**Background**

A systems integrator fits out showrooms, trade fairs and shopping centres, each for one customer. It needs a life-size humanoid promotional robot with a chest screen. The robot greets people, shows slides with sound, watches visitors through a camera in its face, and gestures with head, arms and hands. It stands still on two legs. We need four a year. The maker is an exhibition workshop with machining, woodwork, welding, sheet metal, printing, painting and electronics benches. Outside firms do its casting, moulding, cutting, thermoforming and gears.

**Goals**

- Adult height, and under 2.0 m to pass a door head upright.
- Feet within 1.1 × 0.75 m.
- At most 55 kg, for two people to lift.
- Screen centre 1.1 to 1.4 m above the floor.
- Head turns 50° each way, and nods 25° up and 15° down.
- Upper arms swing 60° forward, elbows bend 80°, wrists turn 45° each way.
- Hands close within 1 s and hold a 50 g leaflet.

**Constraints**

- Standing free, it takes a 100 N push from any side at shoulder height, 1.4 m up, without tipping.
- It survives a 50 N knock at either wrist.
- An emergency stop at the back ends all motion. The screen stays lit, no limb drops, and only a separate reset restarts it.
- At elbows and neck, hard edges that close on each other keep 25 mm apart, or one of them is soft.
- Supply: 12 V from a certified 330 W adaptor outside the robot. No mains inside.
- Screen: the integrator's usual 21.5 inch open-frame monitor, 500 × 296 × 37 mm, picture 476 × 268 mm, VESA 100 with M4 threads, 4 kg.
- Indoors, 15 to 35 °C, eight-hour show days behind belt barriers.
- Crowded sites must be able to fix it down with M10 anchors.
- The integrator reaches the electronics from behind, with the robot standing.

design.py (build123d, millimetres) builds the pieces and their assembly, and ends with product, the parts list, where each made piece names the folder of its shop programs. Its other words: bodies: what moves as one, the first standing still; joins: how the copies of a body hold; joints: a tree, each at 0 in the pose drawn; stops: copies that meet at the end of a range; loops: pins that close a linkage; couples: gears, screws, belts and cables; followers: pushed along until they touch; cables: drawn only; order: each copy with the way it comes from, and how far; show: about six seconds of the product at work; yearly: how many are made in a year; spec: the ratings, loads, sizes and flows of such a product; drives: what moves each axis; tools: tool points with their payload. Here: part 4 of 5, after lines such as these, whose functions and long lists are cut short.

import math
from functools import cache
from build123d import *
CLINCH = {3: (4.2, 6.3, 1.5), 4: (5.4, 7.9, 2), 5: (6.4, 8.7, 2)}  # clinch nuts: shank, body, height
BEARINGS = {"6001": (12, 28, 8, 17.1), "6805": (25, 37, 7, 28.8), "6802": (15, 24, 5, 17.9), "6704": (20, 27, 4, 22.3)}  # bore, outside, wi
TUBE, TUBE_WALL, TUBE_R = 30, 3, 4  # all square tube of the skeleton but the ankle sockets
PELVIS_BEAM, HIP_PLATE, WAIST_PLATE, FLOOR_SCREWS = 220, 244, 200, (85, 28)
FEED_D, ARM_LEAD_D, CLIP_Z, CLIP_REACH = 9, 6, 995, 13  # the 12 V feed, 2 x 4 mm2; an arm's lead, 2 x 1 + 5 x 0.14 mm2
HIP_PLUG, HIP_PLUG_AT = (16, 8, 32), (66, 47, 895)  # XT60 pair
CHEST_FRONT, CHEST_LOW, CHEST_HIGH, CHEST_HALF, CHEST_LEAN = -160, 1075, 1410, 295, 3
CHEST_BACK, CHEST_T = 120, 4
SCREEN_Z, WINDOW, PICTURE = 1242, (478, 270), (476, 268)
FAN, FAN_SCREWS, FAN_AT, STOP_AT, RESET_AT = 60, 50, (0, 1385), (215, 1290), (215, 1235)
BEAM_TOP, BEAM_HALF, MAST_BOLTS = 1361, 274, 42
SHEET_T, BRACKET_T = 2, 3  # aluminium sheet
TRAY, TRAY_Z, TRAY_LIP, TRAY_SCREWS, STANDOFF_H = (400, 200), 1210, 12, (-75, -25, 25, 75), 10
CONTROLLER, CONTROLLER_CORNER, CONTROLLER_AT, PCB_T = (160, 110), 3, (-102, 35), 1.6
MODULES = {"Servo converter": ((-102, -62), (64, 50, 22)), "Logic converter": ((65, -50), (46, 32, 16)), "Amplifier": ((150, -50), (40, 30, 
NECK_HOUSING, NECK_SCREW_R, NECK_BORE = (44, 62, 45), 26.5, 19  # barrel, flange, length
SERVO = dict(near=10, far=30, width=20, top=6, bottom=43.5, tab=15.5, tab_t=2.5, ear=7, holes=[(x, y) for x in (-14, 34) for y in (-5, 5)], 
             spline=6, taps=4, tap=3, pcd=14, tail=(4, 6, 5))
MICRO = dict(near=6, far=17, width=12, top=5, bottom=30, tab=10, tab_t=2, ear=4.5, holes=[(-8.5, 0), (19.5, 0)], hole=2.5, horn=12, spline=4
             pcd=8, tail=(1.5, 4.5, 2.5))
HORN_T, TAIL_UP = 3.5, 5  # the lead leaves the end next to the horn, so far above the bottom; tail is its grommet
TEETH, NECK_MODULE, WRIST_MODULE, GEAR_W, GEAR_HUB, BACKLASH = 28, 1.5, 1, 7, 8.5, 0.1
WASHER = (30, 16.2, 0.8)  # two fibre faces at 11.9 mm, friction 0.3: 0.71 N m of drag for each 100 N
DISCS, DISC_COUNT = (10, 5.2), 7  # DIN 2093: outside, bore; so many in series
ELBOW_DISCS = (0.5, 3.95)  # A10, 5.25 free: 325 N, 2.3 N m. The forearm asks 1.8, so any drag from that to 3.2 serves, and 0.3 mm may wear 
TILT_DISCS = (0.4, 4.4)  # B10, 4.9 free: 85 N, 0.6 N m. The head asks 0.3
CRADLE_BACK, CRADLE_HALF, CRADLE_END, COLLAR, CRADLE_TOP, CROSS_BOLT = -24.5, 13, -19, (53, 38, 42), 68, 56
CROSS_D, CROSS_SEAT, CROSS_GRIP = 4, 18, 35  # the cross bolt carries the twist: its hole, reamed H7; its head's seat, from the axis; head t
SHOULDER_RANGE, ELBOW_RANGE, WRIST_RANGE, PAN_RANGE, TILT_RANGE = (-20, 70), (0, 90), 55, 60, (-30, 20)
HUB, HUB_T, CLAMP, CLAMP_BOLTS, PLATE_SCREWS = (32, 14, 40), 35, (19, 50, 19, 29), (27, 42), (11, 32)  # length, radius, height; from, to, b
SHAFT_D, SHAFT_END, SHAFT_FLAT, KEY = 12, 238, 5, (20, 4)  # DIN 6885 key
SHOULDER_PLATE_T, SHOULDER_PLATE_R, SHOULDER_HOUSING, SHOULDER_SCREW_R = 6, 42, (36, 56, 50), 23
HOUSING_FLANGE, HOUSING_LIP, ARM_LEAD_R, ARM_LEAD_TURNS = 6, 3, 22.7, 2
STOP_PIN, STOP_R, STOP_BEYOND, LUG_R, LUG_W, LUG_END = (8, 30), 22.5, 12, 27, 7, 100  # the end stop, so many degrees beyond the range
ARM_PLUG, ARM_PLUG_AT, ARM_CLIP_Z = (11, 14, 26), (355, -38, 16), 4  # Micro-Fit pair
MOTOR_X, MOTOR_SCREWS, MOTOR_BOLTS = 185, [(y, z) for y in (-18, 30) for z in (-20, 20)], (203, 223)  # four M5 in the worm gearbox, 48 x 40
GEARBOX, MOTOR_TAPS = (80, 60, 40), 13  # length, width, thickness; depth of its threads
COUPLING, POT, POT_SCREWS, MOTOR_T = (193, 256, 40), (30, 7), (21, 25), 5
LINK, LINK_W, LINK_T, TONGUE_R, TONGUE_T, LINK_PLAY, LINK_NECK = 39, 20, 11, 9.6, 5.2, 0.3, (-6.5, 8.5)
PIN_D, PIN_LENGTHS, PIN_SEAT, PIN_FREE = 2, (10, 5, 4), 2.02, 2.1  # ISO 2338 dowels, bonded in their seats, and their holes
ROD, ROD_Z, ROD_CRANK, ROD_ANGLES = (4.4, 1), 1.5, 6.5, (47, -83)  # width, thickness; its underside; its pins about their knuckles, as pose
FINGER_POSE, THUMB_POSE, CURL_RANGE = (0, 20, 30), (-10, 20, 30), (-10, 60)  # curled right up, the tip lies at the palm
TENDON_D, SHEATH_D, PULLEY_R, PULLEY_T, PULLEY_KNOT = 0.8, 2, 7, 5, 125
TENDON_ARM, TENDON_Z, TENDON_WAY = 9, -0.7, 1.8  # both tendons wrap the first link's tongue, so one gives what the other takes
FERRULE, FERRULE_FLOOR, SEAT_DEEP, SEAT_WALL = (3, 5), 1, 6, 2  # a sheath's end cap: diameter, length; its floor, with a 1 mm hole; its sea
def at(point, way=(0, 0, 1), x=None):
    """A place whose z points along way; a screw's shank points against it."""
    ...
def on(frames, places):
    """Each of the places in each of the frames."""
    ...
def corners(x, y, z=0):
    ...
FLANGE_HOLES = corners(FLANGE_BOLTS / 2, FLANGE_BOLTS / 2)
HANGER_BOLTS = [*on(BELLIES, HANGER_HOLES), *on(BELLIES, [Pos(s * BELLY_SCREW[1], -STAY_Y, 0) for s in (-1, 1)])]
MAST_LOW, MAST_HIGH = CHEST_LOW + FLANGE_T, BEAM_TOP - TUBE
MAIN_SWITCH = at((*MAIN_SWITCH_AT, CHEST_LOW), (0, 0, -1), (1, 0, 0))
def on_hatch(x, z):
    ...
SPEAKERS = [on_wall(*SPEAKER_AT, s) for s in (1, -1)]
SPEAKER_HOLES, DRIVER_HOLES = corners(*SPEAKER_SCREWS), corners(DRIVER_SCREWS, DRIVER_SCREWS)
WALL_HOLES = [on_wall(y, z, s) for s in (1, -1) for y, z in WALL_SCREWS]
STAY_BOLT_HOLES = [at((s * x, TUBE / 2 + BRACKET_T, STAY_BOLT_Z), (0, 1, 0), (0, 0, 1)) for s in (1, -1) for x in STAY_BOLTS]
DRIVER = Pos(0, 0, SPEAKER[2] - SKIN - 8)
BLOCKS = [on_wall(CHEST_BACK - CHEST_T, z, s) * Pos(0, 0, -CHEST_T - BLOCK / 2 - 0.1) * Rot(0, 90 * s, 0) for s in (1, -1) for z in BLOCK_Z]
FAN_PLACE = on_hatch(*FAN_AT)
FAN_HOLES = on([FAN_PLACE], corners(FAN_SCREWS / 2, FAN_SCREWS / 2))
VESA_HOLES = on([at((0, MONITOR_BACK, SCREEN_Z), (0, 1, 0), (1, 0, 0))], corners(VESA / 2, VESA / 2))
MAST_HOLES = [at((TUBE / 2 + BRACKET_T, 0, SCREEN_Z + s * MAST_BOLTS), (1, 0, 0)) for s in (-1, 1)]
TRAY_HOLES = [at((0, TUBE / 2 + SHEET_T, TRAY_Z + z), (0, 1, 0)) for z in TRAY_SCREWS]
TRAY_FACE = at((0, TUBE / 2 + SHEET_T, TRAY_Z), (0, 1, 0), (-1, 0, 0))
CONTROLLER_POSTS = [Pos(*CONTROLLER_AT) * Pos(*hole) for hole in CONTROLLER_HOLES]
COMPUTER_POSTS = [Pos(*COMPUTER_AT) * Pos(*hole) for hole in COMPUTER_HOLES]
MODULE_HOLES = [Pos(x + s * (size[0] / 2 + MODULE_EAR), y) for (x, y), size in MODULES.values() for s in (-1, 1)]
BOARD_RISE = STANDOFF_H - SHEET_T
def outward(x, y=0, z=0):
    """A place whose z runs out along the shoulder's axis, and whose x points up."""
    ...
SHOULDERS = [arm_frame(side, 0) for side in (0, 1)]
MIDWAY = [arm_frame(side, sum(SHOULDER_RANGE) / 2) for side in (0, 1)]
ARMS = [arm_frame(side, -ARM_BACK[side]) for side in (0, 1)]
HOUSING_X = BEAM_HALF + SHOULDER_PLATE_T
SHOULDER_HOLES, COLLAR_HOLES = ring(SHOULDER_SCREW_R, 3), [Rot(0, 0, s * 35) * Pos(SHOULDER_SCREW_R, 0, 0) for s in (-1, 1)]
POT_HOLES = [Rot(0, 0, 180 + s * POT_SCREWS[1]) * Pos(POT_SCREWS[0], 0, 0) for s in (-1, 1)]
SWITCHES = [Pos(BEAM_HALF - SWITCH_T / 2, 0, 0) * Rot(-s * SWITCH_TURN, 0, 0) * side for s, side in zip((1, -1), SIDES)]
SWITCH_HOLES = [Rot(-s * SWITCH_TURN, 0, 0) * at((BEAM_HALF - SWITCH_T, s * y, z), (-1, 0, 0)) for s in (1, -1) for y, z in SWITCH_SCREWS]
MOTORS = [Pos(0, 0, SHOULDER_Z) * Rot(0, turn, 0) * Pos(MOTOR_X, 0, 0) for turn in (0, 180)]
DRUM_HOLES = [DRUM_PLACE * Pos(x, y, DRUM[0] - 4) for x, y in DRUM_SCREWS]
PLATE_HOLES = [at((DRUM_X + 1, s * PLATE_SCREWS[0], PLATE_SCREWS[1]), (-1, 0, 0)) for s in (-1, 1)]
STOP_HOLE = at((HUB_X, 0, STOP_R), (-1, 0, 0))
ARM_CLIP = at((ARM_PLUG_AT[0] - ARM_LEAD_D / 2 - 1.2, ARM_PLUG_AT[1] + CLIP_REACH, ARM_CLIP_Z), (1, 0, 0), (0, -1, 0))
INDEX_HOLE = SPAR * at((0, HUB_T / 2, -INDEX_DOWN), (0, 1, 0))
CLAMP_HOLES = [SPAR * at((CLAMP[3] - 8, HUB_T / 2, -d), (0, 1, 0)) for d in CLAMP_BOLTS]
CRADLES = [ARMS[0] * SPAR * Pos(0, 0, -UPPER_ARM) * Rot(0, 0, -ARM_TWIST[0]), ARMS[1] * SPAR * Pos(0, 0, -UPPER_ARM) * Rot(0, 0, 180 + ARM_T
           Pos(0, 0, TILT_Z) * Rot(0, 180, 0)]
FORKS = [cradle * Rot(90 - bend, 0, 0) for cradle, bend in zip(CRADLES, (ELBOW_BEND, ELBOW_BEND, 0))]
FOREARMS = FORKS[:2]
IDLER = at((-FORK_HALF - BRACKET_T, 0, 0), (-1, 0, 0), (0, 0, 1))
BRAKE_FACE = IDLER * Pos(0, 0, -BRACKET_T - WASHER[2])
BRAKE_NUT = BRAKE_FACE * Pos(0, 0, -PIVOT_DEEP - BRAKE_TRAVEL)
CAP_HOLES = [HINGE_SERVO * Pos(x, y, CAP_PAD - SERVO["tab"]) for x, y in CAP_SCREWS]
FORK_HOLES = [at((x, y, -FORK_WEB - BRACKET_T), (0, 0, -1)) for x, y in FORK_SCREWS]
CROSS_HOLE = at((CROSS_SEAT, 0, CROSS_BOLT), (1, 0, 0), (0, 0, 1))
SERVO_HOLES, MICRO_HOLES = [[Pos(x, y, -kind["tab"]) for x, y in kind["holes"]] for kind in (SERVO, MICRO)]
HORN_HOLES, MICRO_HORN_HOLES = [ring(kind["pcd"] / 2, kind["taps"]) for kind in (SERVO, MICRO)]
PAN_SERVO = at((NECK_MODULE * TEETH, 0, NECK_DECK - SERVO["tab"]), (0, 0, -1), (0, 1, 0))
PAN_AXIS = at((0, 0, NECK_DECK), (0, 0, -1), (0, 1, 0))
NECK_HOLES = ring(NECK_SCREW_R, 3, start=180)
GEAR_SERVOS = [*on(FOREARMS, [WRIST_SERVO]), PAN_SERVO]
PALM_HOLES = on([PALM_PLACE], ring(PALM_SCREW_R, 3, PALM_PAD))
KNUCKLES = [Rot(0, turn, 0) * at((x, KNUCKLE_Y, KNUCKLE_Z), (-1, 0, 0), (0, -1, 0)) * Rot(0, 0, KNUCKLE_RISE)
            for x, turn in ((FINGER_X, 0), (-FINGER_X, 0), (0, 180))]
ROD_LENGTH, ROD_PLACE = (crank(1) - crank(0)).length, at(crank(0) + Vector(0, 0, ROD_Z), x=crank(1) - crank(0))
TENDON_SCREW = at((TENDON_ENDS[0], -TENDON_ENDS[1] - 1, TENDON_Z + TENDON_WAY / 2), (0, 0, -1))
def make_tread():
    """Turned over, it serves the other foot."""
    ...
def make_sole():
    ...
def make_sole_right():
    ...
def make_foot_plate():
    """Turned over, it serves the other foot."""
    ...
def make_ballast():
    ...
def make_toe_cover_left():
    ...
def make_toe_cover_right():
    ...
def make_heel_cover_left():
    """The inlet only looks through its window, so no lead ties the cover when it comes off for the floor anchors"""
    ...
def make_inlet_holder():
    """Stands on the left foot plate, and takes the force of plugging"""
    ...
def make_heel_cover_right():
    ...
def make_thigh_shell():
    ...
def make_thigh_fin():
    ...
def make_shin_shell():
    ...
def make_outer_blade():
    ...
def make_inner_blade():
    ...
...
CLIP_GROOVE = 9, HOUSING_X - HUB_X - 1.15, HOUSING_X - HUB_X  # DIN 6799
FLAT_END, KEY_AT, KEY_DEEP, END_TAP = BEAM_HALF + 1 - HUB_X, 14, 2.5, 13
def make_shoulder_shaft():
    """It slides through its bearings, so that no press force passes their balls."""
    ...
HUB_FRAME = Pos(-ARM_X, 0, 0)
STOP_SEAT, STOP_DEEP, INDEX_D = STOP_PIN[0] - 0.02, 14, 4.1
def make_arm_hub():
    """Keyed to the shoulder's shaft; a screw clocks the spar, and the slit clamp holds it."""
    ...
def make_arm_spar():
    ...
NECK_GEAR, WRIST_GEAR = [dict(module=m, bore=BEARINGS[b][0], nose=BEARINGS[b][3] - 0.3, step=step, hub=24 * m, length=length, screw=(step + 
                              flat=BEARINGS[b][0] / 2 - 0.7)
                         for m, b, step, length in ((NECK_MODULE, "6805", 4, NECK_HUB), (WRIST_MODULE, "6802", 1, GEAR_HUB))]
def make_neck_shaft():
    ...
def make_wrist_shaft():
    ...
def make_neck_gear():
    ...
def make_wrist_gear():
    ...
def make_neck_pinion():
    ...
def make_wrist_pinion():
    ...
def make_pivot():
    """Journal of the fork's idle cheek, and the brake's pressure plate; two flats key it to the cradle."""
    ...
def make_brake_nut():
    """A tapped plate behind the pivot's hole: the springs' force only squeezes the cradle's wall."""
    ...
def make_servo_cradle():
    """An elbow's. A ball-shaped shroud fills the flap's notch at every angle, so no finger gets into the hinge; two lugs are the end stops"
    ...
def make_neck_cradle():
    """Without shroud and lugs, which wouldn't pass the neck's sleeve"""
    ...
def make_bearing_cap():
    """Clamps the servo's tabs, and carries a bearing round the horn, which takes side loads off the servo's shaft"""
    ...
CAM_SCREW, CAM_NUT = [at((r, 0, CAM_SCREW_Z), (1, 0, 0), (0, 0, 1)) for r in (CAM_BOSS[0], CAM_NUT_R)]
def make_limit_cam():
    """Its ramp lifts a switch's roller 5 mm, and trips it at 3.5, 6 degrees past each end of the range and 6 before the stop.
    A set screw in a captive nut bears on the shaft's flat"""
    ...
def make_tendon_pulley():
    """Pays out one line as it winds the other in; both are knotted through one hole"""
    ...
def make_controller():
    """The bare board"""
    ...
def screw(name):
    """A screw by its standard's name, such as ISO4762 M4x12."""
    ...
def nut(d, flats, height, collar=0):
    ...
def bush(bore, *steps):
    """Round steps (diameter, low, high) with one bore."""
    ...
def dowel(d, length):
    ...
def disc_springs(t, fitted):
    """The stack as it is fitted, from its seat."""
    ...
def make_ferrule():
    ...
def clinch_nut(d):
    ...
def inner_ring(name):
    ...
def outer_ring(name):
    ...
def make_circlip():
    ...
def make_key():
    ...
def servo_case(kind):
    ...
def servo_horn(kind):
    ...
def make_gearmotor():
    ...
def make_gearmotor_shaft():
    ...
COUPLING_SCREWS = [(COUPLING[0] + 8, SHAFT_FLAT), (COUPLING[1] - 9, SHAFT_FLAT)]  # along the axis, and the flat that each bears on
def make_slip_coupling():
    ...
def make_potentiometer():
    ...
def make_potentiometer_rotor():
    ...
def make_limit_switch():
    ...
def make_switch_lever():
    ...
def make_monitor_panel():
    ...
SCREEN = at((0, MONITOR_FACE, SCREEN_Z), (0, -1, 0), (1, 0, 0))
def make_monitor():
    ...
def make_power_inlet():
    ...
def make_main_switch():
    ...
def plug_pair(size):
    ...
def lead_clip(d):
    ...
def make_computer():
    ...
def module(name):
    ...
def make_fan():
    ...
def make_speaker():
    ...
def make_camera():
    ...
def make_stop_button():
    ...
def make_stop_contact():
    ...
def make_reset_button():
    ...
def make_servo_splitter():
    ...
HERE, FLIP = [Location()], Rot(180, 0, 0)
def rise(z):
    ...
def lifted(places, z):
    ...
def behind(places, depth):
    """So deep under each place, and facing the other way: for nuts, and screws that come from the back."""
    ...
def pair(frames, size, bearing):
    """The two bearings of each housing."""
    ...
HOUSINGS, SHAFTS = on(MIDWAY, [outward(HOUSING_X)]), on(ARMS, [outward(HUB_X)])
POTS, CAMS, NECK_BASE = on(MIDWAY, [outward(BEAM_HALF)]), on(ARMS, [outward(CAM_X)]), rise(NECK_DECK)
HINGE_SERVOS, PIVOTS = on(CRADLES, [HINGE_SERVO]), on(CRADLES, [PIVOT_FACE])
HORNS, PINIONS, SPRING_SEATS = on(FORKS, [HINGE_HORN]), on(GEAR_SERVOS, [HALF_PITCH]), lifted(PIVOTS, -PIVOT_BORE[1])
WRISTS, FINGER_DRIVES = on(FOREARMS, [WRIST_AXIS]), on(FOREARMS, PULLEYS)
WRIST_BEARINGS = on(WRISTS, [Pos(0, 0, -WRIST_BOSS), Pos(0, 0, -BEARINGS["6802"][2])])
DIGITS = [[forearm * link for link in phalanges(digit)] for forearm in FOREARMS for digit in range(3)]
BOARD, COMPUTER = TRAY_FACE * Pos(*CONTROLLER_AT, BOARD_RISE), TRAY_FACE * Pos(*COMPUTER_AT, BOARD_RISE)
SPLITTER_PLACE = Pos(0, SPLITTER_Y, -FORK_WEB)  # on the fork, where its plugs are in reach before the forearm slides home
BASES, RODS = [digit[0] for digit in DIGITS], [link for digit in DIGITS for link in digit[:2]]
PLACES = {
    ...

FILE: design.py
    "Hanger screw": lifted(HANGER_BOLTS, CHEST_LOW + CHEST_T), "Hanger nut": behind(HANGER_BOLTS, SHEET_T - CHEST_LOW),
    # Chest
    "Chest shell": HERE, "Chest floor": rise(CHEST_LOW), "Floor screw": corners(*FLOOR_SCREWS, CHEST_LOW + CHEST_T), "Roof left": HERE, "Roof right": HERE,
    "Chest stay left": HERE, "Chest stay right": HERE, "Wall screw": WALL_HOLES, "Wall nut": behind(WALL_HOLES, CHEST_T + BRACKET_T), "Stay bolt": STAY_BOLT_HOLES,
    "Roof screw": ROOF_HOLES, "Main switch": [MAIN_SWITCH], "Switch nut": [MAIN_SWITCH],
    "Hatch": HERE, "Hatch block": BLOCKS, "Hatch insert": BLOCKS, "Hatch screw": lifted(BLOCKS, CHEST_T),
    "Fan": lifted([FAN_PLACE], -CHEST_T), "Fan screw": FAN_HOLES, "Stop button": [on_hatch(*STOP_AT)], "Stop contact": lifted([on_hatch(*STOP_AT)], -CHEST_T),
    "Reset button": [on_hatch(*RESET_AT)], "Reset nut": [on_hatch(*RESET_AT)],
    "Speaker case": SPEAKERS, "Speaker": on(SPEAKERS, [DRIVER]), "Speaker screw": behind(on(on(SPEAKERS, [DRIVER]), DRIVER_HOLES), 2),
    "Case screw": behind(on(SPEAKERS, SPEAKER_HOLES), CHEST_T),
    "Mast": HERE, "Shoulder beam": [BEAM], "Shoulder plate": [SHOULDER_PLATE, Pos(-BEAM_HALF - HOUSING_X, 0, 0) * SHOULDER_PLATE],
    "Chest bolt": on(rise(MAST_LOW), FLANGE_HOLES),
    "Monitor": [SCREEN], "Monitor panel": [SCREEN], "Screen bracket": [Location(), Pos(0, 0, 2 * SCREEN_Z) * Rot(0, 180, 0)],
    "Monitor screw": lifted(VESA_HOLES, BRACKET_T),
    "Mast bolt": MAST_HOLES, "Mast nut": behind(MAST_HOLES, TUBE + 2 * BRACKET_T), "Tray screw": TRAY_HOLES,
    "Tray": [TRAY_FACE], "Controller": [BOARD], "Controller standoff": lifted(on([TRAY_FACE], CONTROLLER_POSTS), -SHEET_T),
    "Controller screw": lifted(on([TRAY_FACE], CONTROLLER_POSTS), BOARD_RISE + PCB_T),
    "Computer": [COMPUTER], "Computer standoff": lifted(on([TRAY_FACE], COMPUTER_POSTS), -SHEET_T),
    "Computer screw": lifted(on([TRAY_FACE], COMPUTER_POSTS), BOARD_RISE + PCB_T),
    **{name: [TRAY_FACE * Pos(*where)] for name, (where, _) in MODULES.items()}, "Module nut": behind(on([TRAY_FACE], MODULE_HOLES), SHEET_T),
    "Module screw": lifted(on([TRAY_FACE], MODULE_HOLES), 2.5),
    # Shoulders
    "Shoulder housing": HOUSINGS, "Shoulder spacer": lifted(HOUSINGS, BEARINGS["6001"][2]), "Shoulder collar": lifted(HOUSINGS, HOUSING_FLANGE),
    "Shoulder outer ring": pair(HOUSINGS, SHOULDER_HOUSING, "6001"), "Shoulder inner ring": pair(HOUSINGS, SHOULDER_HOUSING, "6001"),
    "Housing screw": lifted(on(HOUSINGS, SHOULDER_HOLES), HOUSING_FLANGE), "Collar screw": lifted(on(HOUSINGS, COLLAR_HOLES), HOUSING_FLANGE + 3),
    "Shoulder shaft": SHAFTS, "Circlip": lifted(SHAFTS, CLIP_GROOVE[2] - 1.1),
    "Key": on(SHAFTS, [at((SHAFT_D / 2 - KEY_DEEP, 0, KEY_AT), (1, 0, 0), (0, 0, 1))]),
    "Potentiometer": POTS, "Potentiometer rotor": on(ARMS, [outward(BEAM_HALF)]), "Potentiometer screw": behind(on(POTS, POT_HOLES), 2),
    "Limit switch": on(MIDWAY, SWITCHES), "Switch lever": on(MIDWAY, SWITCHES), "Switch screw": on(MIDWAY, SWITCH_HOLES),
    "Limit cam": CAMS, "Cam screw": on(CAMS, [CAM_SCREW]), "Cam nut": on(CAMS, [CAM_NUT]),
    "Slip coupling": on(ARMS, [outward(COUPLING[0])]), "Coupling screw": on(ARMS, [Pos(x, 0, flat + 8) for x, flat in COUPLING_SCREWS]),
    "Motor bracket": on(SHOULDERS, [Pos(MOTOR_X, 0, 0)]), "Gearmotor": MOTORS, "Gearmotor shaft": on(ARMS, [outward(MOTOR_X)]),
    "Motor screw": on(MOTORS, [outward(MOTOR_T, y, z) for y, z in MOTOR_SCREWS]),
    "Beam bolt": BEAM_HOLES, "Beam nut": [*behind(BEAM_HOLES[:4], TUBE_WALL + MOTOR_T), *behind(BEAM_HOLES[4:], TUBE_WALL + BRACKET_T)],
    "Arm hub": on(ARMS, [HUB_FRAME.inverse()]), "Clamp bolt": on(ARMS, CLAMP_HOLES), "Hub washer": lifted(SHAFTS, HUB[0]),
    "Hub screw": lifted(SHAFTS, HUB[0] + 1.2), "Stop pin": lifted(on(ARMS, [STOP_HOLE]), -STOP_DEEP), "Index screw": on(ARMS, [INDEX_HOLE]),
    "Arm clip": on(ARMS, [ARM_CLIP]), "Arm clip screw": lifted(on(ARMS, [ARM_CLIP]), 2), "Arm plug": on(ARMS, [Pos(ARM_PLUG_AT)]),
    "Shoulder lid": ARMS, "Lid screw": on(ARMS, PLATE_HOLES), "Shoulder cover": ARMS, "Drum screw": on(ARMS, DRUM_HOLES), "Arm spar": CRADLES[:2],
    "Arm pipe": lifted(CRADLES[:2], COLLAR[2]),
    # Servo hinges
    "Servo cradle": CRADLES[:2], "Neck cradle": CRADLES[2:], "Hinge servo": HINGE_SERVOS[:2], "Hinge horn": HORNS[:2],
    "Tilt servo": HINGE_SERVOS[2:], "Tilt horn": HORNS[2:], "Horn screw": on(FORKS, FORK_SINKS),
    "Bearing cap": HINGE_SERVOS, "Cradle screw": on(CRADLES, CAP_HOLES),
    **{f"Horn {race} ring": lifted(HINGE_SERVOS, -BEARINGS["6704"][2]) for race in ("inner", "outer")},
    "Cradle bolt": on(CRADLES, [CROSS_HOLE]), "Cradle nut": behind(on(CRADLES, [CROSS_HOLE]), CROSS_GRIP),
    "Pivot": PIVOTS, "Friction washer": on(CRADLES, [BRAKE_FACE, IDLER]), "Disc springs": SPRING_SEATS[:2], "Tilt springs": SPRING_SEATS[2:],
    "Brake screw": [*lifted(SPRING_SEATS[:2], ELBOW_DISCS[1]), *lifted(SPRING_SEATS[2:], TILT_DISCS[1])], "Brake nut": on(CRADLES, [BRAKE_NUT]),
    "Servo fork": FORKS, "Fork nut": behind(on(FORKS, FORK_HOLES), BRACKET_T), "Fork screw": lifted(on(FORKS, FORK_HOLES), 4),
    # Wrists and the neck's pan
    "Gear servo": GEAR_SERVOS, "Gear horn": PINIONS, "Wrist pinion": PINIONS[:2], "Neck pinion": PINIONS[2:],
    "Pinion screw": lifted(on(PINIONS, HORN_HOLES), GEAR_W),
    "Wrist servo screw": behind(on(GEAR_SERVOS[:2], SERVO_HOLES), SERVO["tab_t"]), "Pan servo screw": behind(on([PAN_SERVO], SERVO_HOLES), SERVO["tab_t"]),
    "Wrist housing": WRISTS, "Wrist shaft": WRISTS, "Wrist gear": WRISTS, "Wrist inner ring": WRIST_BEARINGS, "Wrist outer ring": WRIST_BEARINGS,
    "Gear screw": [frame * at((gear["flat"] + 5, 0, gear["screw"]), (1, 0, 0))
                   for frame, gear in ((WRISTS[0], WRIST_GEAR), (WRISTS[1], WRIST_GEAR), (PAN_AXIS, NECK_GEAR))],
    "Neck bracket": NECK_BASE, "Neck housing": NECK_BASE, "Neck spacer": lifted(NECK_BASE, BEARINGS["6805"][2]), "Neck shaft": [PAN_AXIS],
    "Neck gear": [PAN_AXIS],
    "Neck outer ring": pair(NECK_BASE, NECK_HOUSING, "6805"), "Neck inner ring": pair(NECK_BASE, NECK_HOUSING, "6805"),
    "Neck screw": lifted(on(NECK_BASE, NECK_HOLES), HOUSING_FLANGE), "Neck nut": behind(on(NECK_BASE, NECK_HOLES), BRACKET_T), "Neck sleeve": HERE,
    # Forearms and hands
    "Servo bed": FOREARMS, "Forearm cover": FOREARMS, "Elbow flap": on(FOREARMS, [FLAP_PLACE]),
    "Guide ferrule": lifted(on(FOREARMS, GUIDES), -FERRULE[1]), "Palm ferrule": lifted(on(on(FOREARMS, KNUCKLES), SHEATH_SEATS.values()), -SEAT_DEEP),
    "Cover screw": on(FOREARMS, COVER_HOLES), "Servo splitter": on(FOREARMS, [SPLITTER_PLACE]),
    "Finger servo": FINGER_DRIVES, "Finger horn": FINGER_DRIVES, "Tendon pulley": FINGER_DRIVES, "Finger servo screw": on(FINGER_DRIVES, MICRO_HOLES),
    "Pulley screw": lifted(on(FINGER_DRIVES, MICRO_HORN_HOLES), PULLEY_T),
    "Palm": FOREARMS, "Palm screw": on(FOREARMS, PALM_HOLES), "Finger base": BASES, "Finger link": [digit[1] for digit in DIGITS],
    "Finger tip": [digit[2] for digit in DIGITS], "Finger rod": on(RODS, [ROD_PLACE]), "Tendon screw": on(BASES, [TENDON_SCREW]),
    "Finger pin": lifted([link for digit in DIGITS for link in digit], -PIN_LENGTHS[0] / 2),
    "Palm pin": lifted(on(FOREARMS, PALM_PINS), ROD_Z), "Cheek pin": lifted(on(BASES, [CHEEK_PIN]), ROD_Z),
    "Rod pin": lifted(on(RODS, [PIN_WAY]), TONGUE_T / 2 - PIN_LENGTHS[1]),
    # Head
    "Face shell": HERE, "Skull shell": HERE, "Head screw": HEAD_HOLES, "Visor": HERE, "Camera": [CAMERA], "Camera screw": behind(CAMERA_POSTS, PCB_T),
    "Ear pod": EARS, "Ear screw": behind(on(EARS, EAR_HOLES), 4),
}

SCREWS = {  # all machine screws in the neck and the arms go in with medium thread locker
    "Sole screw": "ISO10642 M6x20", "Ballast bolt": "ISO4762 M8x40", "Ankle bolt": "ISO4762 M8x20", "Post bolt": "ISO4762 M6x45", "Toe screw": "TAPPING 3.5x32",
    "Heel screw": "TAPPING 2.9x16", "Heel end screw": "ISO7380 M4x20", "Inlet screw": "TAPPING 2.9x9.5", "Holder screw": "ISO7380 M4x12", "Blade screw": "TAPPING 2.2x6.5",
    "Thigh screw": "ISO7380 M3x8", "Shin screw": "ISO7380 M3x8", "Hip bolt": "ISO4762 M8x16", "Pelvis screw": "TAPPING 3.5x16",
    "Clip screw": "ISO7380 M3x6", "Stay screw": "TAPPING 2.2x6.5",
    "Belly screw": "ISO7380 M3x8", "Lap screw": "TAPPING 2.9x13", "Hanger screw": "ISO7380 M4x10", "Floor screw": "ISO7380 M5x12",
    "Wall screw": "ISO7380 M4x10", "Stay bolt": "ISO7380 M5x10",
    "Roof screw": "TAPPING 3.5x16", "Hatch screw": "ISO7380 M4x10", "Fan screw": "TAPPING 4.8x16", "Speaker screw": "TAPPING 2.9x9.5",
    "Case screw": "TAPPING 3.5x13", "Chest bolt": "ISO4762 M8x16", "Monitor screw": "ISO7380 M4x10", "Mast bolt": "ISO4762 M6x45", "Tray screw": "ISO7380 M3x6",
    "Controller screw": "ISO7045 M3x6", "Computer screw": "ISO7045 M2.5x6",
    "Module screw": "ISO7045 M3x8", "Housing screw": "ISO4762 M4x12", "Collar screw": "ISO4762 M4x8", "Potentiometer screw": "ISO7045 M3x6",
    "Switch screw": "ISO4762 M2x12", "Cam screw": "ISO4026 M4x10", "Coupling screw": "ISO4026 M5x8", "Motor screw": "ISO7380 M5x16",
    "Beam bolt": "ISO4762 M5x10", "Clamp bolt": "ISO4762 M5x30", "Hub screw": "ISO4762 M5x12", "Lid screw": "ISO7380 M4x16", "Drum screw": "TAPPING 3.5x13",
    "Index screw": "ISO4762 M4x8", "Arm clip screw": "TAPPING 2.9x9.5", "Cradle screw": "TAPPING 2.9x16",
    "Horn screw": "ISO10642 M3x6", "Cradle bolt": "ISO4762 M4x40", "Brake screw": "ISO7380 M5x10", "Fork screw": "ISO7380 M4x10",
    "Pinion screw": "ISO7045 M3x10", "Wrist servo screw": "TAPPING 2.9x9.5",
    "Pan servo screw": "ISO7045 M3x6", "Gear screw": "ISO4026 M4x5", "Neck screw": "ISO4762 M4x12", "Cover screw": "TAPPING 2.9x13",
    "Finger servo screw": "TAPPING 2.2x9.5", "Pulley screw": "ISO7045 M2x8",
    "Tendon screw": "TAPPING 2.2x4.5", "Palm screw": "ISO4762 M3x10", "Head screw": "TAPPING 3.5x16", "Camera screw": "TAPPING 2.2x6.5", "Ear screw": "TAPPING 2.9x13",
}


def copies(name, shape=None):
    """All copies of a piece; a screw's shape comes from its standard."""
    return [place * (shape or screw(SCREWS[name])) for place in PLACES[name]]


if __name__ == "__main__":
    assembly = Compound(children=[
        *copies("Tread", make_tread()),  # Tread
        *copies("Sole", make_sole()),  # Sole
        *copies("Sole right", make_sole_right()),  # Sole right
        *copies("Foot plate", make_foot_plate()),  # Foot plate
        *copies("Sole screw"),  # Sole screw
        *copies("Ballast", make_ballast()),  # Ballast
        *copies("Ballast bolt"),  # Ballast bolt
        *copies("Foot flange", make_foot_flange()),  # Foot flange
        *copies("Ankle socket", make_ankle_socket()),  # Ankle socket
        *copies("Ankle bolt"),  # Ankle bolt
        *copies("Leg post", make_leg_post()),  # Leg post
        *copies("Hip flange", make_hip_flange()),  # Hip flange
        *copies("Hip gusset", make_hip_gusset()),  # Hip gusset
        *copies("Post bolt"),  # Post bolt
        *copies("Post nut", nut(6, 10, 5.2, 1.8)),  # Post nut
        *copies("Toe cover left", make_toe_cover_left()),  # Toe cover left
        *copies("Toe cover right", make_toe_cover_right()),  # Toe cover right
        *copies("Heel cover left", make_heel_cover_left()),  # Heel cover left
        *copies("Heel cover right", make_heel_cover_right()),  # Heel cover right
        *copies("Inlet holder", make_inlet_holder()),  # Inlet holder
        *copies("Holder screw"),  # Holder screw
        *copies("Power inlet", make_power_inlet()),  # Power inlet
        *copies("Inlet screw"),  # Inlet screw
        *copies("Toe screw"),  # Toe screw
        *copies("Heel screw"),  # Heel screw
        *copies("Heel end screw"),  # Heel end screw
        *copies("Thigh shell", make_thigh_shell()),  # Thigh shell
        *copies("Thigh fin", make_thigh_fin()),  # Thigh fin
        *copies("Shin shell", make_shin_shell()),  # Shin shell
        *copies("Outer blade", make_outer_blade()),  # Outer blade
        *copies("Inner blade", make_inner_blade()),  # Inner blade
        *copies("Knee filler", make_knee_filler()),  # Knee filler
        *copies("Hip filler", make_hip_filler()),  # Hip filler
        *copies("Thigh screw"),  # Thigh screw
        *copies("Shin screw"),  # Shin screw
        *copies("Blade screw"),  # Blade screw
        *copies("Hip plate", make_hip_plate()),  # Hip plate
        *copies("Pelvis beam", make_pelvis_beam()),  # Pelvis beam
        *copies("Spine", make_spine()),  # Spine
        *copies("Waist plate", make_waist_plate()),  # Waist plate
        *copies("Hip bolt"),  # Hip bolt
        *copies("Pelvis shield", make_pelvis_shield()),  # Pelvis shield
        *copies("Pelvis screw"),  # Pelvis screw
        *copies("Hip plug", plug_pair(HIP_PLUG)),  # Hip plug
        *copies("Lead clip", lead_clip(FEED_D)),  # Lead clip
        *copies("Clip screw"),  # Clip screw
        *copies("Belly shell", make_belly_shell()),  # Belly shell
        *copies("Belly screw"),  # Belly screw
        *copies("Lap screw"),  # Lap screw
        *copies("Belly hanger", make_belly_hanger()),  # Belly hanger
        *copies("Belly nut", clinch_nut(3)),  # Belly nut
        *copies("Belly stay", make_belly_stay()),  # Belly stay
        *copies("Stay screw"),  # Stay screw
        *copies("Hanger screw"),  # Hanger screw
        *copies("Hanger nut", clinch_nut(4)),  # Hanger nut
        *copies("Chest shell", make_chest_shell()),  # Chest shell
        *copies("Chest floor", make_chest_floor()),  # Chest floor
        *copies("Floor screw"),  # Floor screw
        *copies("Chest stay left", make_chest_stay_left()),  # Chest stay left
        *copies("Chest stay right", make_chest_stay_right()),  # Chest stay right
        *copies("Wall screw"),  # Wall screw
        *copies("Wall nut", clinch_nut(4)),  # Wall nut
        *copies("Stay bolt"),  # Stay bolt
        *copies("Main switch", make_main_switch()),  # Main switch
        *copies("Switch nut", nut(12, 15, 2.5)),  # Switch nut
        *copies("Roof left", make_roof_left()),  # Roof left
        *copies("Roof right", make_roof_right()),  # Roof right
        *copies("Roof screw"),  # Roof screw
        *copies("Hatch", make_hatch()),  # Hatch
        *copies("Hatch block", make_hatch_block()),  # Hatch block
        *copies("Hatch insert", bush(4, (5, -6, 0))),  # Hatch insert
        *copies("Hatch screw"),  # Hatch screw
        *copies("Fan", make_fan()),  # Fan
        *copies("Fan screw"),  # Fan screw
        *copies("Stop button", make_stop_button()),  # Stop button
        *copies("Stop contact", make_stop_contact()),  # Stop contact
        *copies("Reset button", make_reset_button()),  # Reset button
        *copies("Reset nut", nut(7, 10, 2)),  # Reset nut
        *copies("Speaker case", make_speaker_case()),  # Speaker case
        *copies("Speaker", make_speaker()),  # Speaker
        *copies("Speaker screw"),  # Speaker screw
        *copies("Case screw"),  # Case screw
        *copies("Mast", make_mast()),  # Mast
        *copies("Shoulder beam", make_shoulder_beam()),  # Shoulder beam
        *copies("Shoulder plate", make_shoulder_plate()),  # Shoulder plate
        *copies("Chest bolt"),  # Chest bolt
        *copies("Monitor", make_monitor()),  # Monitor
        *copies("Monitor panel", make_monitor_panel()),  # Monitor panel
        *copies("Screen bracket", make_screen_bracket()),  # Screen bracket
        *copies("Monitor screw"),  # Monitor screw
        *copies("Mast bolt"),  # Mast bolt
        *copies("Mast nut", nut(6, 10, 5.2, 1.8)),  # Mast nut
        *copies("Tray screw"),  # Tray screw
        *copies("Tray", make_tray()),  # Tray
        *copies("Controller", make_controller()),  # Controller
        *copies("Controller standoff", bush(3, (CLINCH[3][0], 0, STANDOFF_H))),  # Controller standoff
        *copies("Controller screw"),  # Controller screw
        *copies("Computer", make_computer()),  # Computer
        *copies("Computer standoff", bush(2.5, (CLINCH[3][0], 0, STANDOFF_H))),  # Computer standoff
        *copies("Computer screw"),  # Computer screw
        *copies("Servo converter", module("Servo converter")),  # Servo converter
        *copies("Logic converter", module("Logic converter")),  # Logic converter
        *copies("Amplifier", module("Amplifier")),  # Amplifier
        *copies("Module nut", clinch_nut(3)),  # Module nut
        *copies("Module screw"),  # Module screw
        *copies("Shoulder housing", make_shoulder_housing()),  # Shoulder housing
        *copies("Shoulder spacer", make_shoulder_spacer()),  # Shoulder spacer
        *copies("Shoulder collar", make_shoulder_collar()),  # Shoulder collar
        *copies("Shoulder outer ring", outer_ring("6001")),  # Shoulder outer ring
        *copies("Shoulder inner ring", inner_ring("6001")),  # Shoulder inner ring
        *copies("Housing screw"),  # Housing screw
        *copies("Collar screw"),  # Collar screw
        *copies("Shoulder shaft", make_shoulder_shaft()),  # Shoulder shaft
        *copies("Circlip", make_circlip()),  # Circlip
        *copies("Key", make_key()),  # Key
        *copies("Potentiometer", make_potentiometer()),  # Potentiometer
        *copies("Potentiometer rotor", make_potentiometer_rotor()),  # Potentiometer rotor
        *copies("Potentiometer screw"),  # Potentiometer screw
        *copies("Limit switch", make_limit_switch()),  # Limit switch
        *copies("Switch lever", make_switch_lever()),  # Switch lever
        *copies("Switch screw"),  # Switch screw
        *copies("Limit cam", make_limit_cam()),  # Limit cam
        *copies("Cam screw"),  # Cam screw
        *copies("Cam nut", nut(4, 7, 3.2)),  # Cam nut
        *copies("Slip coupling", make_slip_coupling()),  # Slip coupling
        *copies("Coupling screw"),  # Coupling screw
        *copies("Motor bracket", make_motor_bracket()),  # Motor bracket
        *copies("Gearmotor", make_gearmotor()),  # Gearmotor
        *copies("Gearmotor shaft", make_gearmotor_shaft()),  # Gearmotor shaft
        *copies("Motor screw"),  # Motor screw
        *copies("Beam bolt"),  # Beam bolt
        *copies("Beam nut", clinch_nut(5)),  # Beam nut
        *copies("Arm hub", make_arm_hub()),  # Arm hub
        *copies("Clamp bolt"),  # Clamp bolt
        *copies("Index screw"),  # Index screw
        *copies("Stop pin", dowel(*STOP_PIN)),  # Stop pin
        *copies("Hub washer", bush(5.3, (15, 0, 1.2))),  # Hub washer
        *copies("Hub screw"),  # Hub screw
        *copies("Shoulder lid", make_shoulder_lid()),  # Shoulder lid
        *copies("Lid screw"),  # Lid screw
        *copies("Arm clip", lead_clip(ARM_LEAD_D)),  # Arm clip
        *copies("Arm clip screw"),  # Arm clip screw
        *copies("Arm plug", plug_pair(ARM_PLUG)),  # Arm plug
        *copies("Shoulder cover", make_shoulder_cover()),  # Shoulder cover
        *copies("Drum screw"),  # Drum screw
        *copies("Arm spar", make_arm_spar()),  # Arm spar
        *copies("Arm pipe", make_arm_pipe()),  # Arm pipe
        *copies("Servo cradle", make_servo_cradle()),  # Servo cradle
        *copies("Neck cradle", make_neck_cradle()),  # Neck cradle
        *copies("Hinge servo", servo_case(SERVO)),  # Hinge servo
        *copies("Hinge horn", servo_horn(SERVO)),  # Hinge horn
        *copies("Tilt servo", servo_case(SERVO)),  # Tilt servo
        *copies("Tilt horn", servo_horn(SERVO)),  # Tilt horn
        *copies("Bearing cap", make_bearing_cap()),  # Bearing cap
        *copies("Horn inner ring", inner_ring("6704")),  # Horn inner ring
        *copies("Horn outer ring", outer_ring("6704")),  # Horn outer ring
        *copies("Cradle screw"),  # Cradle screw
        *copies("Horn screw"),  # Horn screw
        *copies("Cradle bolt"),  # Cradle bolt
        *copies("Cradle nut", nut(4, 7, 3.2, 1.8)),  # Cradle nut
        *copies("Pivot", make_pivot()),  # Pivot
        *copies("Friction washer", bush(WASHER[1], (WASHER[0], 0, WASHER[2]))),  # Friction washer
        *copies("Disc springs", disc_springs(*ELBOW_DISCS)),  # Disc springs
        *copies("Tilt springs", disc_springs(*TILT_DISCS)),  # Tilt springs
        *copies("Brake screw"),  # Brake screw
        *copies("Brake nut", make_brake_nut()),  # Brake nut
        *copies("Servo fork", make_servo_fork()),  # Servo fork
        *copies("Fork nut", clinch_nut(4)),  # Fork nut
        *copies("Fork screw"),  # Fork screw
        *copies("Gear servo", servo_case(SERVO)),  # Gear servo
        *copies("Gear horn", servo_horn(SERVO)),  # Gear horn
        *copies("Wrist pinion", make_wrist_pinion()),  # Wrist pinion
        *copies("Neck pinion", make_neck_pinion()),  # Neck pinion
        *copies("Pinion screw"),  # Pinion screw
        *copies("Wrist servo screw"),  # Wrist servo screw
        *copies("Pan servo screw"),  # Pan servo screw
        *copies("Wrist housing", make_wrist_housing()),  # Wrist housing
        *copies("Wrist shaft", make_wrist_shaft()),  # Wrist shaft
        *copies("Wrist gear", make_wrist_gear()),  # Wrist gear
        *copies("Wrist inner ring", inner_ring("6802")),  # Wrist inner ring
        *copies("Wrist outer ring", outer_ring("6802")),  # Wrist outer ring
        *copies("Gear screw"),  # Gear screw
        *copies("Neck bracket", make_neck_bracket()),  # Neck bracket
        *copies("Neck housing", make_neck_housing()),  # Neck housing
        *copies("Neck spacer", make_neck_spacer()),  # Neck spacer
        *copies("Neck shaft", make_neck_shaft()),  # Neck shaft
        *copies("Neck gear", make_neck_gear()),  # Neck gear
        *copies("Neck outer ring", outer_ring("6805")),  # Neck outer ring
        *copies("Neck inner ring", inner_ring("6805")),  # Neck inner ring
        *copies("Neck screw"),  # Neck screw
        *copies("Neck nut", clinch_nut(4)),  # Neck nut
        *copies("Neck sleeve", make_neck_sleeve()),  # Neck sleeve
        *copies("Servo bed", make_servo_bed()),  # Servo bed
        *copies("Forearm cover", make_forearm_cover()),  # Forearm cover
        *copies("Elbow flap", make_elbow_flap()),  # Elbow flap
        *copies("Cover screw"),  # Cover screw
        *copies("Guide ferrule", make_ferrule()),  # Guide ferrule
        *copies("Palm ferrule", make_ferrule()),  # Palm ferrule
        *copies("Servo splitter", make_servo_splitter()),  # Servo splitter
        *copies("Finger servo", servo_case(MICRO)),  # Finger servo
        *copies("Finger horn", servo_horn(MICRO)),  # Finger horn
        *copies("Tendon pulley", make_tendon_pulley()),  # Tendon pulley
        *copies("Finger servo screw"),  # Finger servo screw
        *copies("Pulley screw"),  # Pulley screw
        *copies("Palm", make_palm()),  # Palm
        *copies("Palm screw"),  # Palm screw
        *copies("Finger base", make_finger_base()),  # Finger base
        *copies("Tendon screw"),  # Tendon screw
        *copies("Finger link", make_finger_link()),  # Finger link
        *copies("Finger tip", make_finger_tip()),  # Finger tip
        *copies("Finger rod", make_finger_rod()),  # Finger rod
        *copies("Finger pin", dowel(PIN_D, PIN_LENGTHS[0])),  # Finger pin
        *copies("Palm pin", dowel(PIN_D, PIN_LENGTHS[1])),  # Palm pin
        *copies("Rod pin", dowel(PIN_D, PIN_LENGTHS[1])),  # Rod pin
        *copies("Cheek pin", dowel(PIN_D, PIN_LENGTHS[2])),  # Cheek pin
        *copies("Face shell", make_face_shell()),  # Face shell
        *copies("Skull shell", make_skull_shell()),  # Skull shell
        *copies("Head screw"),  # Head screw
        *copies("Visor", make_visor()),  # Visor
        *copies("Camera", make_camera()),  # Camera
        *copies("Camera screw"),  # Camera screw
        *copies("Ear pod", make_ear_pod()),  # Ear pod
        *copies("Ear screw"),  # Ear screw
    ])

# ---- The product
WHITE, BLUE, BLACK, FRAME = "white paint", "#17305f paint", "black paint", "dark grey paint"
MADE = [
    ("PA12", WHITE, ["Toe cover left", "Toe cover right", "Heel cover left", "Heel cover right", "Thigh shell", "Shin shell", "Pelvis shield", "Belly shell",
                     "Roof left", "Roof right", "Face shell", "Skull shell", "Shoulder cover", "Shoulder lid"]),
    ("PA12", BLUE, ["Thigh fin", "Outer blade", "Inner blade"]),
    ("PA12", "black plastic", ["Knee filler", "Hip filler", "Speaker case", "Inlet holder", "Ear pod", "Shoulder collar", "Servo cradle", "Neck cradle",
                               "Bearing cap", "Limit cam", "Servo bed", "Palm", "Finger base", "Finger link", "Finger tip"]),
    ("PA12", "white plastic", ["Tendon pulley"]),
    ("resin", "#0c1424 plastic", ["Visor"]),
    ("ABS", WHITE, ["Chest shell", "Hatch", "Forearm cover"]),
    ("ABS", "white plastic", ["Chest floor", "Hatch block"]),
    ("PVC", WHITE, ["Arm pipe"]),
    ("rubber", "black rubber", ["Tread"]),
    ("rubber", "white rubber", ["Elbow flap"]),
    ("foam", "black foam", ["Neck sleeve"]),
    ("plywood", BLACK, ["Sole", "Sole right"]),
    ("mild steel S235", FRAME, ["Foot plate", "Ballast", "Foot flange", "Ankle socket", "Leg post", "Hip flange", "Hip gusset", "Hip plate", "Pelvis beam",
                                "Spine", "Waist plate", "Mast", "Shoulder beam", "Shoulder plate"]),
    ("aluminium 5052-H32", "aluminium", ["Belly hanger", "Belly stay", "Chest stay left", "Chest stay right", "Screen bracket", "Tray", "Motor bracket",
                                         "Neck bracket", "Servo fork"]),
    ("aluminium 6061-T6", "aluminium", ["Shoulder housing", "Shoulder spacer", "Arm hub", "Arm spar", "Neck housing", "Neck spacer", "Neck shaft", "Neck gear",
                                        "Wrist housing", "Wrist shaft", "Wrist gear"]),
    ("mild steel S235", "zinc steel", ["Brake nut"]),
    ("steel C45", "blackened steel", ["Shoulder shaft"]),
    ("stainless steel 304", "steel", ["Finger rod"]),
    ("brass C360", "brass", ["Neck pinion", "Wrist pinion", "Pivot"]),
    ("FR4", "green", ["Controller"]),
]
STANDARD = {**SCREWS, "Post nut": "ISO7040 M6", "Cradle nut": "ISO10511 M4", "Hatch insert": "INSERT M4x6",
            "Cam nut": "ISO4032 M4", "Mast nut": "ISO7040 M6", "Beam nut": "CLINCH M5",
            "Fork nut": "CLINCH M4", "Neck nut": "CLINCH M4", "Module nut": "CLINCH M3", "Controller standoff": "STANDOFF M3x10",
            "Computer standoff": "STANDOFF M2.5x10", "Circlip": "DIN6799 9",
            "Belly nut": "CLINCH M3", "Hanger nut": "CLINCH M4", "Wall nut": "CLINCH M4",
            "Finger pin": "ISO2338 2x10", "Palm pin": "ISO2338 2x5", "Rod pin": "ISO2338 2x5", "Cheek pin": "ISO2338 2x4",
            **{f"{joint} {ring} ring": f"BEARING {size}" for joint, size in (("Shoulder", 6001), ("Neck", 6805), ("Wrist", 6802))
               for ring in ("inner", "outer")}}
PITCH = {2: 0.4, 3: 0.5, 4: 0.7, 5: 0.8, 6: 1, 7: 0.75, 8: 1.25, 12: 0.75, 22: 1}


def point(place, x=0, y=0, z=0):
    return [round(v, 3) for v in (place * Pos(x, y, z)).position]


def way(place, x=0, y=0, z=1):
    return [round(v, 5) for v in ((place * Pos(x, y, z)).position - place.position).normalized()]


def threads(places, d, depth, male=False):
    return [{"male": male, "d": d, "pitch": PITCH[d], "from": point(place), "to": point(place, z=-depth)} for place in places]


def unit(name, finish, grams, material="ABS", **more):
    return {"bought": name, "finish": finish, "material": material, "grams": grams, **more}


GEARMOTOR = "DC gear motor, 12 V 24 W, self-locking worm 600:1, 8 N m at 5 rpm, 80x60 gearbox with steel gears rated 20 N m, 12 mm shaft"
RESET_NAME, SWITCH_NAME = "push button switch 7 mm, 1 NO, 12 V 1 A", "roller-lever microswitch 20x10, 1 NC, 12 V 5 A"
HINGE_SERVO_NAME = "programmable brushless servo 40x20, 7.4 V 30 W at its current limit of 7 N m (10 N m stall), with soft start and stall cut-off"
GEAR_SERVO_NAME = "programmable metal-geared servo 40x20, 7.4 V 12 W, 2.5 N m stall, with soft start and stall cut-off"
FINGER_SERVO_NAME = "programmable metal-geared micro servo 23x12, 7.4 V 4 W, 0.7 N m stall, with settable torque limit and stall cut-off"
MAIN_SWITCH_NAME, FERRULE_NAME = "toggle switch 12 mm, 2 pole, 12 V 35 A", "brass end ferrule 3x5 for a 2 mm Bowden sheath"
MONITOR_NAME = "open-frame monitor 21.5 inch, 1920 x 1080, 250 cd/m2, 12 V 17 W"
POT_NAME, STOP_NAME = "hollow-shaft potentiometer 10k, 12 mm", "latching emergency stop button 22 mm, 1 NC"
UNITS = {
    "Gearmotor": unit(GEARMOTOR, "zinc steel", 640, "zinc", threads=threads([outward(0, y, z) for y, z in MOTOR_SCREWS], 5, MOTOR_TAPS)),
    "Gearmotor shaft": unit(GEARMOTOR, "steel", 40, "steel C45"),
    "Hinge servo": unit(HINGE_SERVO_NAME, "#b3202a plastic", 88),
    "Hinge horn": unit(HINGE_SERVO_NAME, "aluminium", 4, "aluminium 6061-T6", threads=threads(HORN_HOLES, 3, HORN_T)),
    "Gear servo": unit(GEAR_SERVO_NAME, "black plastic", 58),
    "Gear horn": unit(GEAR_SERVO_NAME, "aluminium", 4, "aluminium 6061-T6", threads=threads(HORN_HOLES, 3, HORN_T)),
    "Tilt servo": unit(GEAR_SERVO_NAME, "black plastic", 58),
    "Tilt horn": unit(GEAR_SERVO_NAME, "aluminium", 4, "aluminium 6061-T6", threads=threads(HORN_HOLES, 3, HORN_T)),
    "Guide ferrule": unit(FERRULE_NAME, "brass", 0.2, "brass C360"), "Palm ferrule": unit(FERRULE_NAME, "brass", 0.2, "brass C360"),
    "Finger servo": unit(FINGER_SERVO_NAME, "#5a2d82 plastic", 19),
    "Finger horn": unit(FINGER_SERVO_NAME, "aluminium", 1.5, "aluminium 6061-T6", threads=threads(MICRO_HORN_HOLES, 2, HORN_T)),
    "Horn inner ring": unit("ball bearing 6704ZZ 20x27x4", "steel", 2.4, "bearing steel 100Cr6"),
    "Horn outer ring": unit("ball bearing 6704ZZ 20x27x4", "steel", 3.5, "bearing steel 100Cr6"),
    "Friction washer": unit("fibre friction washer 30x16.2x0.8", "#4a3524 plastic", 0.6, "phenolic laminate"),
    "Disc springs": unit(f"disc springs DIN 2093 A10, {DISC_COUNT} in series", "blackened steel", 1.6, "spring steel"),
    "Tilt springs": unit(f"disc springs DIN 2093 B10, {DISC_COUNT} in series", "blackened steel", 1.3, "spring steel"),
    "Slip coupling": unit("torque-limiting Oldham coupling, D bores 12 mm, 12 N m, 1.5 mm and 2 degrees out of line", "steel", 220, "steel C45",
                          threads=[thread for x, flat in COUPLING_SCREWS
                                   for thread in threads([at((COUPLING[2] / 2, 0, x - COUPLING[0]), (1, 0, 0))], 5, COUPLING[2] / 2 - flat)]),
    "Potentiometer": unit(POT_NAME, "#2452a8 plastic", 7), "Potentiometer rotor": unit(POT_NAME, "white plastic", 1),
    "Limit switch": unit(SWITCH_NAME, "black plastic", 2), "Switch lever": unit(SWITCH_NAME, "steel", 0.2, "stainless steel 304"),
    "Stop pin": unit("hardened dowel pin ISO 8734 8x30", "steel", 11.7, "bearing steel 100Cr6"),
    "Key": unit("parallel key DIN 6885 A 4x4x20", "steel", 2.4, "steel C45"), "Hub washer": unit("washer DIN 9021 M5", "zinc steel", 1.4, "mild steel S235"),
    "Monitor": unit(MONITOR_NAME, "black paint", 3400, "steel DC01", threads=threads(on([SCREEN.inverse()], VESA_HOLES), 4, 8)),
    "Monitor panel": unit(MONITOR_NAME, "#1f63e6 plastic", 600, "glass"),
    "Power inlet": unit("panel plug XT60E-M, 12 V 30 A", "yellow plastic", 8, "PA6 V0"),
    "Hip plug": unit("in-line plug and socket XT60, 12 V 30 A", "yellow plastic", 8, "PA6 V0"),
    "Arm plug": unit("in-line plug and socket Micro-Fit 3.0, 8 way, 8.5 A", "black plastic", 4, "PA6 V0"),
    "Main switch": unit(MAIN_SWITCH_NAME, "black plastic", 35, threads=threads([Pos(0, 0, 7)], 12, 7 + CHEST_T, True)),
    "Switch nut": unit(MAIN_SWITCH_NAME, "zinc steel", 1.5, "brass C360", threads=threads([Pos(0, 0, 2.5)], 12, 2.5)),
    "Lead clip": unit("nylon P-clip for 9 mm cable", "black plastic", 1, "PA6"), "Arm clip": unit("nylon P-clip for 6 mm cable", "black plastic", 1, "PA6"),
    "Computer": unit("single-board computer Raspberry Pi 4, 5 V 7 W", "green", 46, "FR4"),
    "Camera": unit("USB camera 32 mm board with 22 mm lens, 5 V 1 W", "#3f6398 plastic", 20),
    "Servo converter": unit("potted step-down converter 12 V to 7.4 V 25 A", "aluminium", 140, "aluminium A380"),
    "Logic converter": unit("potted step-down converter 12 V to 5 V 5 A", "black plastic", 45),
    "Amplifier": unit("USB stereo amplifier 2 x 3 W, with its own 5 V input", "black plastic", 20),
    "Speaker": unit("loudspeaker 52 mm, 4 ohm 3 W", "black paint", 70, "steel DC01"), "Fan": unit("fan 60x15, 12 V 1.5 W", "black plastic", 35),
    "Stop button": unit(STOP_NAME, "red plastic", 20, threads=threads([Pos(0, 0, -2)], 22, 14, True)),
    "Stop contact": unit(STOP_NAME, "yellow plastic", 30, threads=threads(HERE, 22, 14)),
    "Reset button": unit(RESET_NAME, "green plastic", 4, threads=threads([Pos(0, 0, 4)], 7, 8, True)),
    "Reset nut": unit(RESET_NAME, "zinc steel", 0.6, "brass C360", threads=threads([Pos(0, 0, 2)], 7, 2)),
    "Servo splitter": unit("servo splitter board, 5 way, 7.4 V 10 A, with a resettable fuse for each way", "green", 5, "FR4"),
}
pieces = {name: {"folder": name.lower().replace(" ", "_"), "material": material, "finish": finish} for material, finish, names in MADE for name in names}
pieces |= {name: {"bought": standard} for name, standard in STANDARD.items()} | UNITS
for lined in ("Thigh shell", "Pelvis shield"):
    pieces[lined]["inside"] = BLACK


def share(index, count, *names):
    """One of count equal shares of each piece's copies."""
    return [f"{name}-{index * (each := len(PLACES[name]) // count) + k + 1}" for name in names for k in range(len(PLACES[name]) // count)]


def every(*names):
    return share(0, 1, *names)


def place_of(copy):
    name, _, number = copy.rpartition("-")
    return PLACES[name][int(number) - 1]


def put(names, direction, travel=60):
    return [{"put": names, "from": direction, "travel": travel}]


def steer(names, *moves):
    """Comes in by several straight moves, listed from its place outward, in its own frame."""
    place = place_of(names[0])
    return [{"put": names, "path": [[round(v, 3) for v in (place * Pos(*move)).position - place.position] for move in moves]}]


def fit(names, travel=50, sign=1):
    """Each copy comes along its own z; those that come the same way share a step."""
    ways = {}
    for copy in names:
        ways.setdefault(tuple(v + 0.0 for v in way(place_of(copy), z=sign)), []).append(copy)
    return [step for direction, same in ways.items() for step in put(same, list(direction), travel)]


def aside(name, first, steps, direction, travel=60):
    """A group that is built on the bench, starting with first, and then put in."""
    return [{"group": name, "steps": [{"put": first}, *steps]}, *put([f"@{name}"], direction, travel)]


UP, DOWN, FRONT, BACK = [0, 0, 1], [0, 0, -1], [0, -1, 0], [0, 1, 0]
HANDS, DIGIT_NAMES = ("left", "right"), ("first finger", "second finger", "thumb")
CRADLE_COPIES, SPRING_COPIES = every("Servo cradle", "Neck cradle"), every("Disc springs", "Tilt springs")
SERVO_COPIES, HORN_COPIES = every("Hinge servo", "Tilt servo"), every("Hinge horn", "Tilt horn")
bodies, joints, couples, loops, stops, drives, joins, followers = {"frame": []}, [], [], [], [], [], [], []


def hinge(name, parent, place, axis, limits=None, *members):
    """A joint, and the body of the same name that it moves."""
    bodies[name] = [copy for some in members for copy in some]
    joints.append({"name": name, "type": "hinge", "on": parent, "moves": name, "at": point(place), "axis": way(place, *axis),
                   **({"range": list(limits)} if limits else {})})


def drive(joint, by, rated, peak, speed, **more):
    drives.append({"joint": joint, "by": by, "rated": rated, "peak": peak, "speed": speed, **more})


def join(kind, some, others):
    """Joins each of some to its share of others."""
    joins.extend([copy, others[k * len(others) // len(some)], kind] for k, copy in enumerate(some))


def cradle_parts(k):
    return [CRADLE_COPIES[k], SERVO_COPIES[k], SPRING_COPIES[k],
            *share(k, 3, "Bearing cap", "Horn outer ring", "Cradle screw", "Cradle bolt", "Cradle nut", "Pivot", "Friction washer", "Brake screw", "Brake nut")]


def servo_hinge(name, parent, k, limits, speed, *members):
    """The brake is always on, so the joint stays put without power; the servo's rated and peak torque are given less its drag."""
    rated, peak, drag = (1.2, 2.5, 0.6) if k == 2 else (5, 7, 2.3)
    hinge(name, parent, CRADLES[k], (-1, 0, 0), limits, [HORN_COPIES[k]], share(k, 3, "Servo fork", "Horn screw", "Horn inner ring", "Fork nut", "Fork screw"),
          *members)
    joints[-1]["holds_by"] = [f"Friction washer-{2 * k + 1}", f"Servo fork-{k + 1}"]
    drive(name, [SERVO_COPIES[k], HORN_COPIES[k]], round(rated - drag, 1), round(peak - drag, 1), speed, brake=True)


def arm_axes(side):
    return [f"{HANDS[side]} {joint}" for joint in ("shoulder", "elbow", "wrist")]


def digit_joints(side, digit):
    """The pulley's tendons turn the first link, and two rods the others."""
    k, name, ratio = 3 * side + digit, f"{HANDS[side]} {DIGIT_NAMES[digit]}", PULLEY_R / TENDON_ARM
    mine, curl = lambda *names: share(k, 6, *names), (0, 0, -1)
    chain = [f"{HANDS[side]} wrist", *[f"{name} {knuckle}" for knuckle in ("base", "middle", "tip")]]
    links = [f"Palm-{side + 1}", *mine("Finger base", "Finger link", "Finger tip")]
    hinge(name, f"{HANDS[side]} elbow", FINGER_DRIVES[k], (0, 0, 1), [round(end / ratio) for end in CURL_RANGE],
          mine("Tendon pulley", "Finger horn", "Pulley screw"))
    joints[-1]["after"] = dict.fromkeys(arm_axes(side), 0)  # with the arm at rest
    drive(name, mine("Finger servo", "Finger horn"), 0.35, 0.7, 150)
    for n, place in enumerate(DIGITS[k]):
        hinge(chain[n + 1], chain[n], place, curl, None, [links[n + 1]])
    bodies[chain[1]] += mine("Tendon screw")
    couples.append({"follows": chain[1], "drive": name, "ratio": round(ratio, 3), "cable": True})
    for n, copy in enumerate(mine("Finger rod")):
        hinge(f"{name} rod {n + 1}", chain[n], place_of(copy), curl, None, [copy])
        loops.append({"between": [f"{name} rod {n + 1}", chain[n + 2]], "at": point(place_of(copy), ROD_LENGTH), "axis": way(place_of(copy))})
    for pin, n in zip(mine("Finger pin", "Palm pin", "Cheek pin", "Rod pin"), (0, 1, 2, 0, 1, 2, 3)):
        bodies[chain[n]].append(pin)
        joins.append([pin, links[n], "glue"])  # a spot of gel, which doesn't wick into the knuckle


def geared(joint, parent, k, pinion, gear, speed):
    hinge(f"{joint} pinion", parent, GEAR_SERVOS[k], (0, 0, 1 if k == 2 else -1), None, pinion, share(k, 3, "Gear horn", "Pinion screw"))
    couples.append({"follows": f"{joint} pinion", "drive": joint, "ratio": -1, "between": [*pinion, *gear]})
    drive(joint, share(k, 3, "Gear servo", "Gear horn"), 1, 2.2, speed)  # the play of the servo's screws sets the backlash


hinge("neck pan", "frame", PAN_AXIS, (0, 0, 1), (-PAN_RANGE, PAN_RANGE), every("Neck shaft", "Neck gear", "Neck inner ring"), share(2, 3, "Gear screw"),
      cradle_parts(2))
geared("neck pan", "frame", 2, every("Neck pinion"), every("Neck gear"), 60)
servo_hinge("neck tilt", "neck pan", 2, TILT_RANGE, 40,
            every("Skull shell", "Face shell", "Head screw", "Visor", "Camera", "Camera screw", "Ear pod", "Ear screw"))
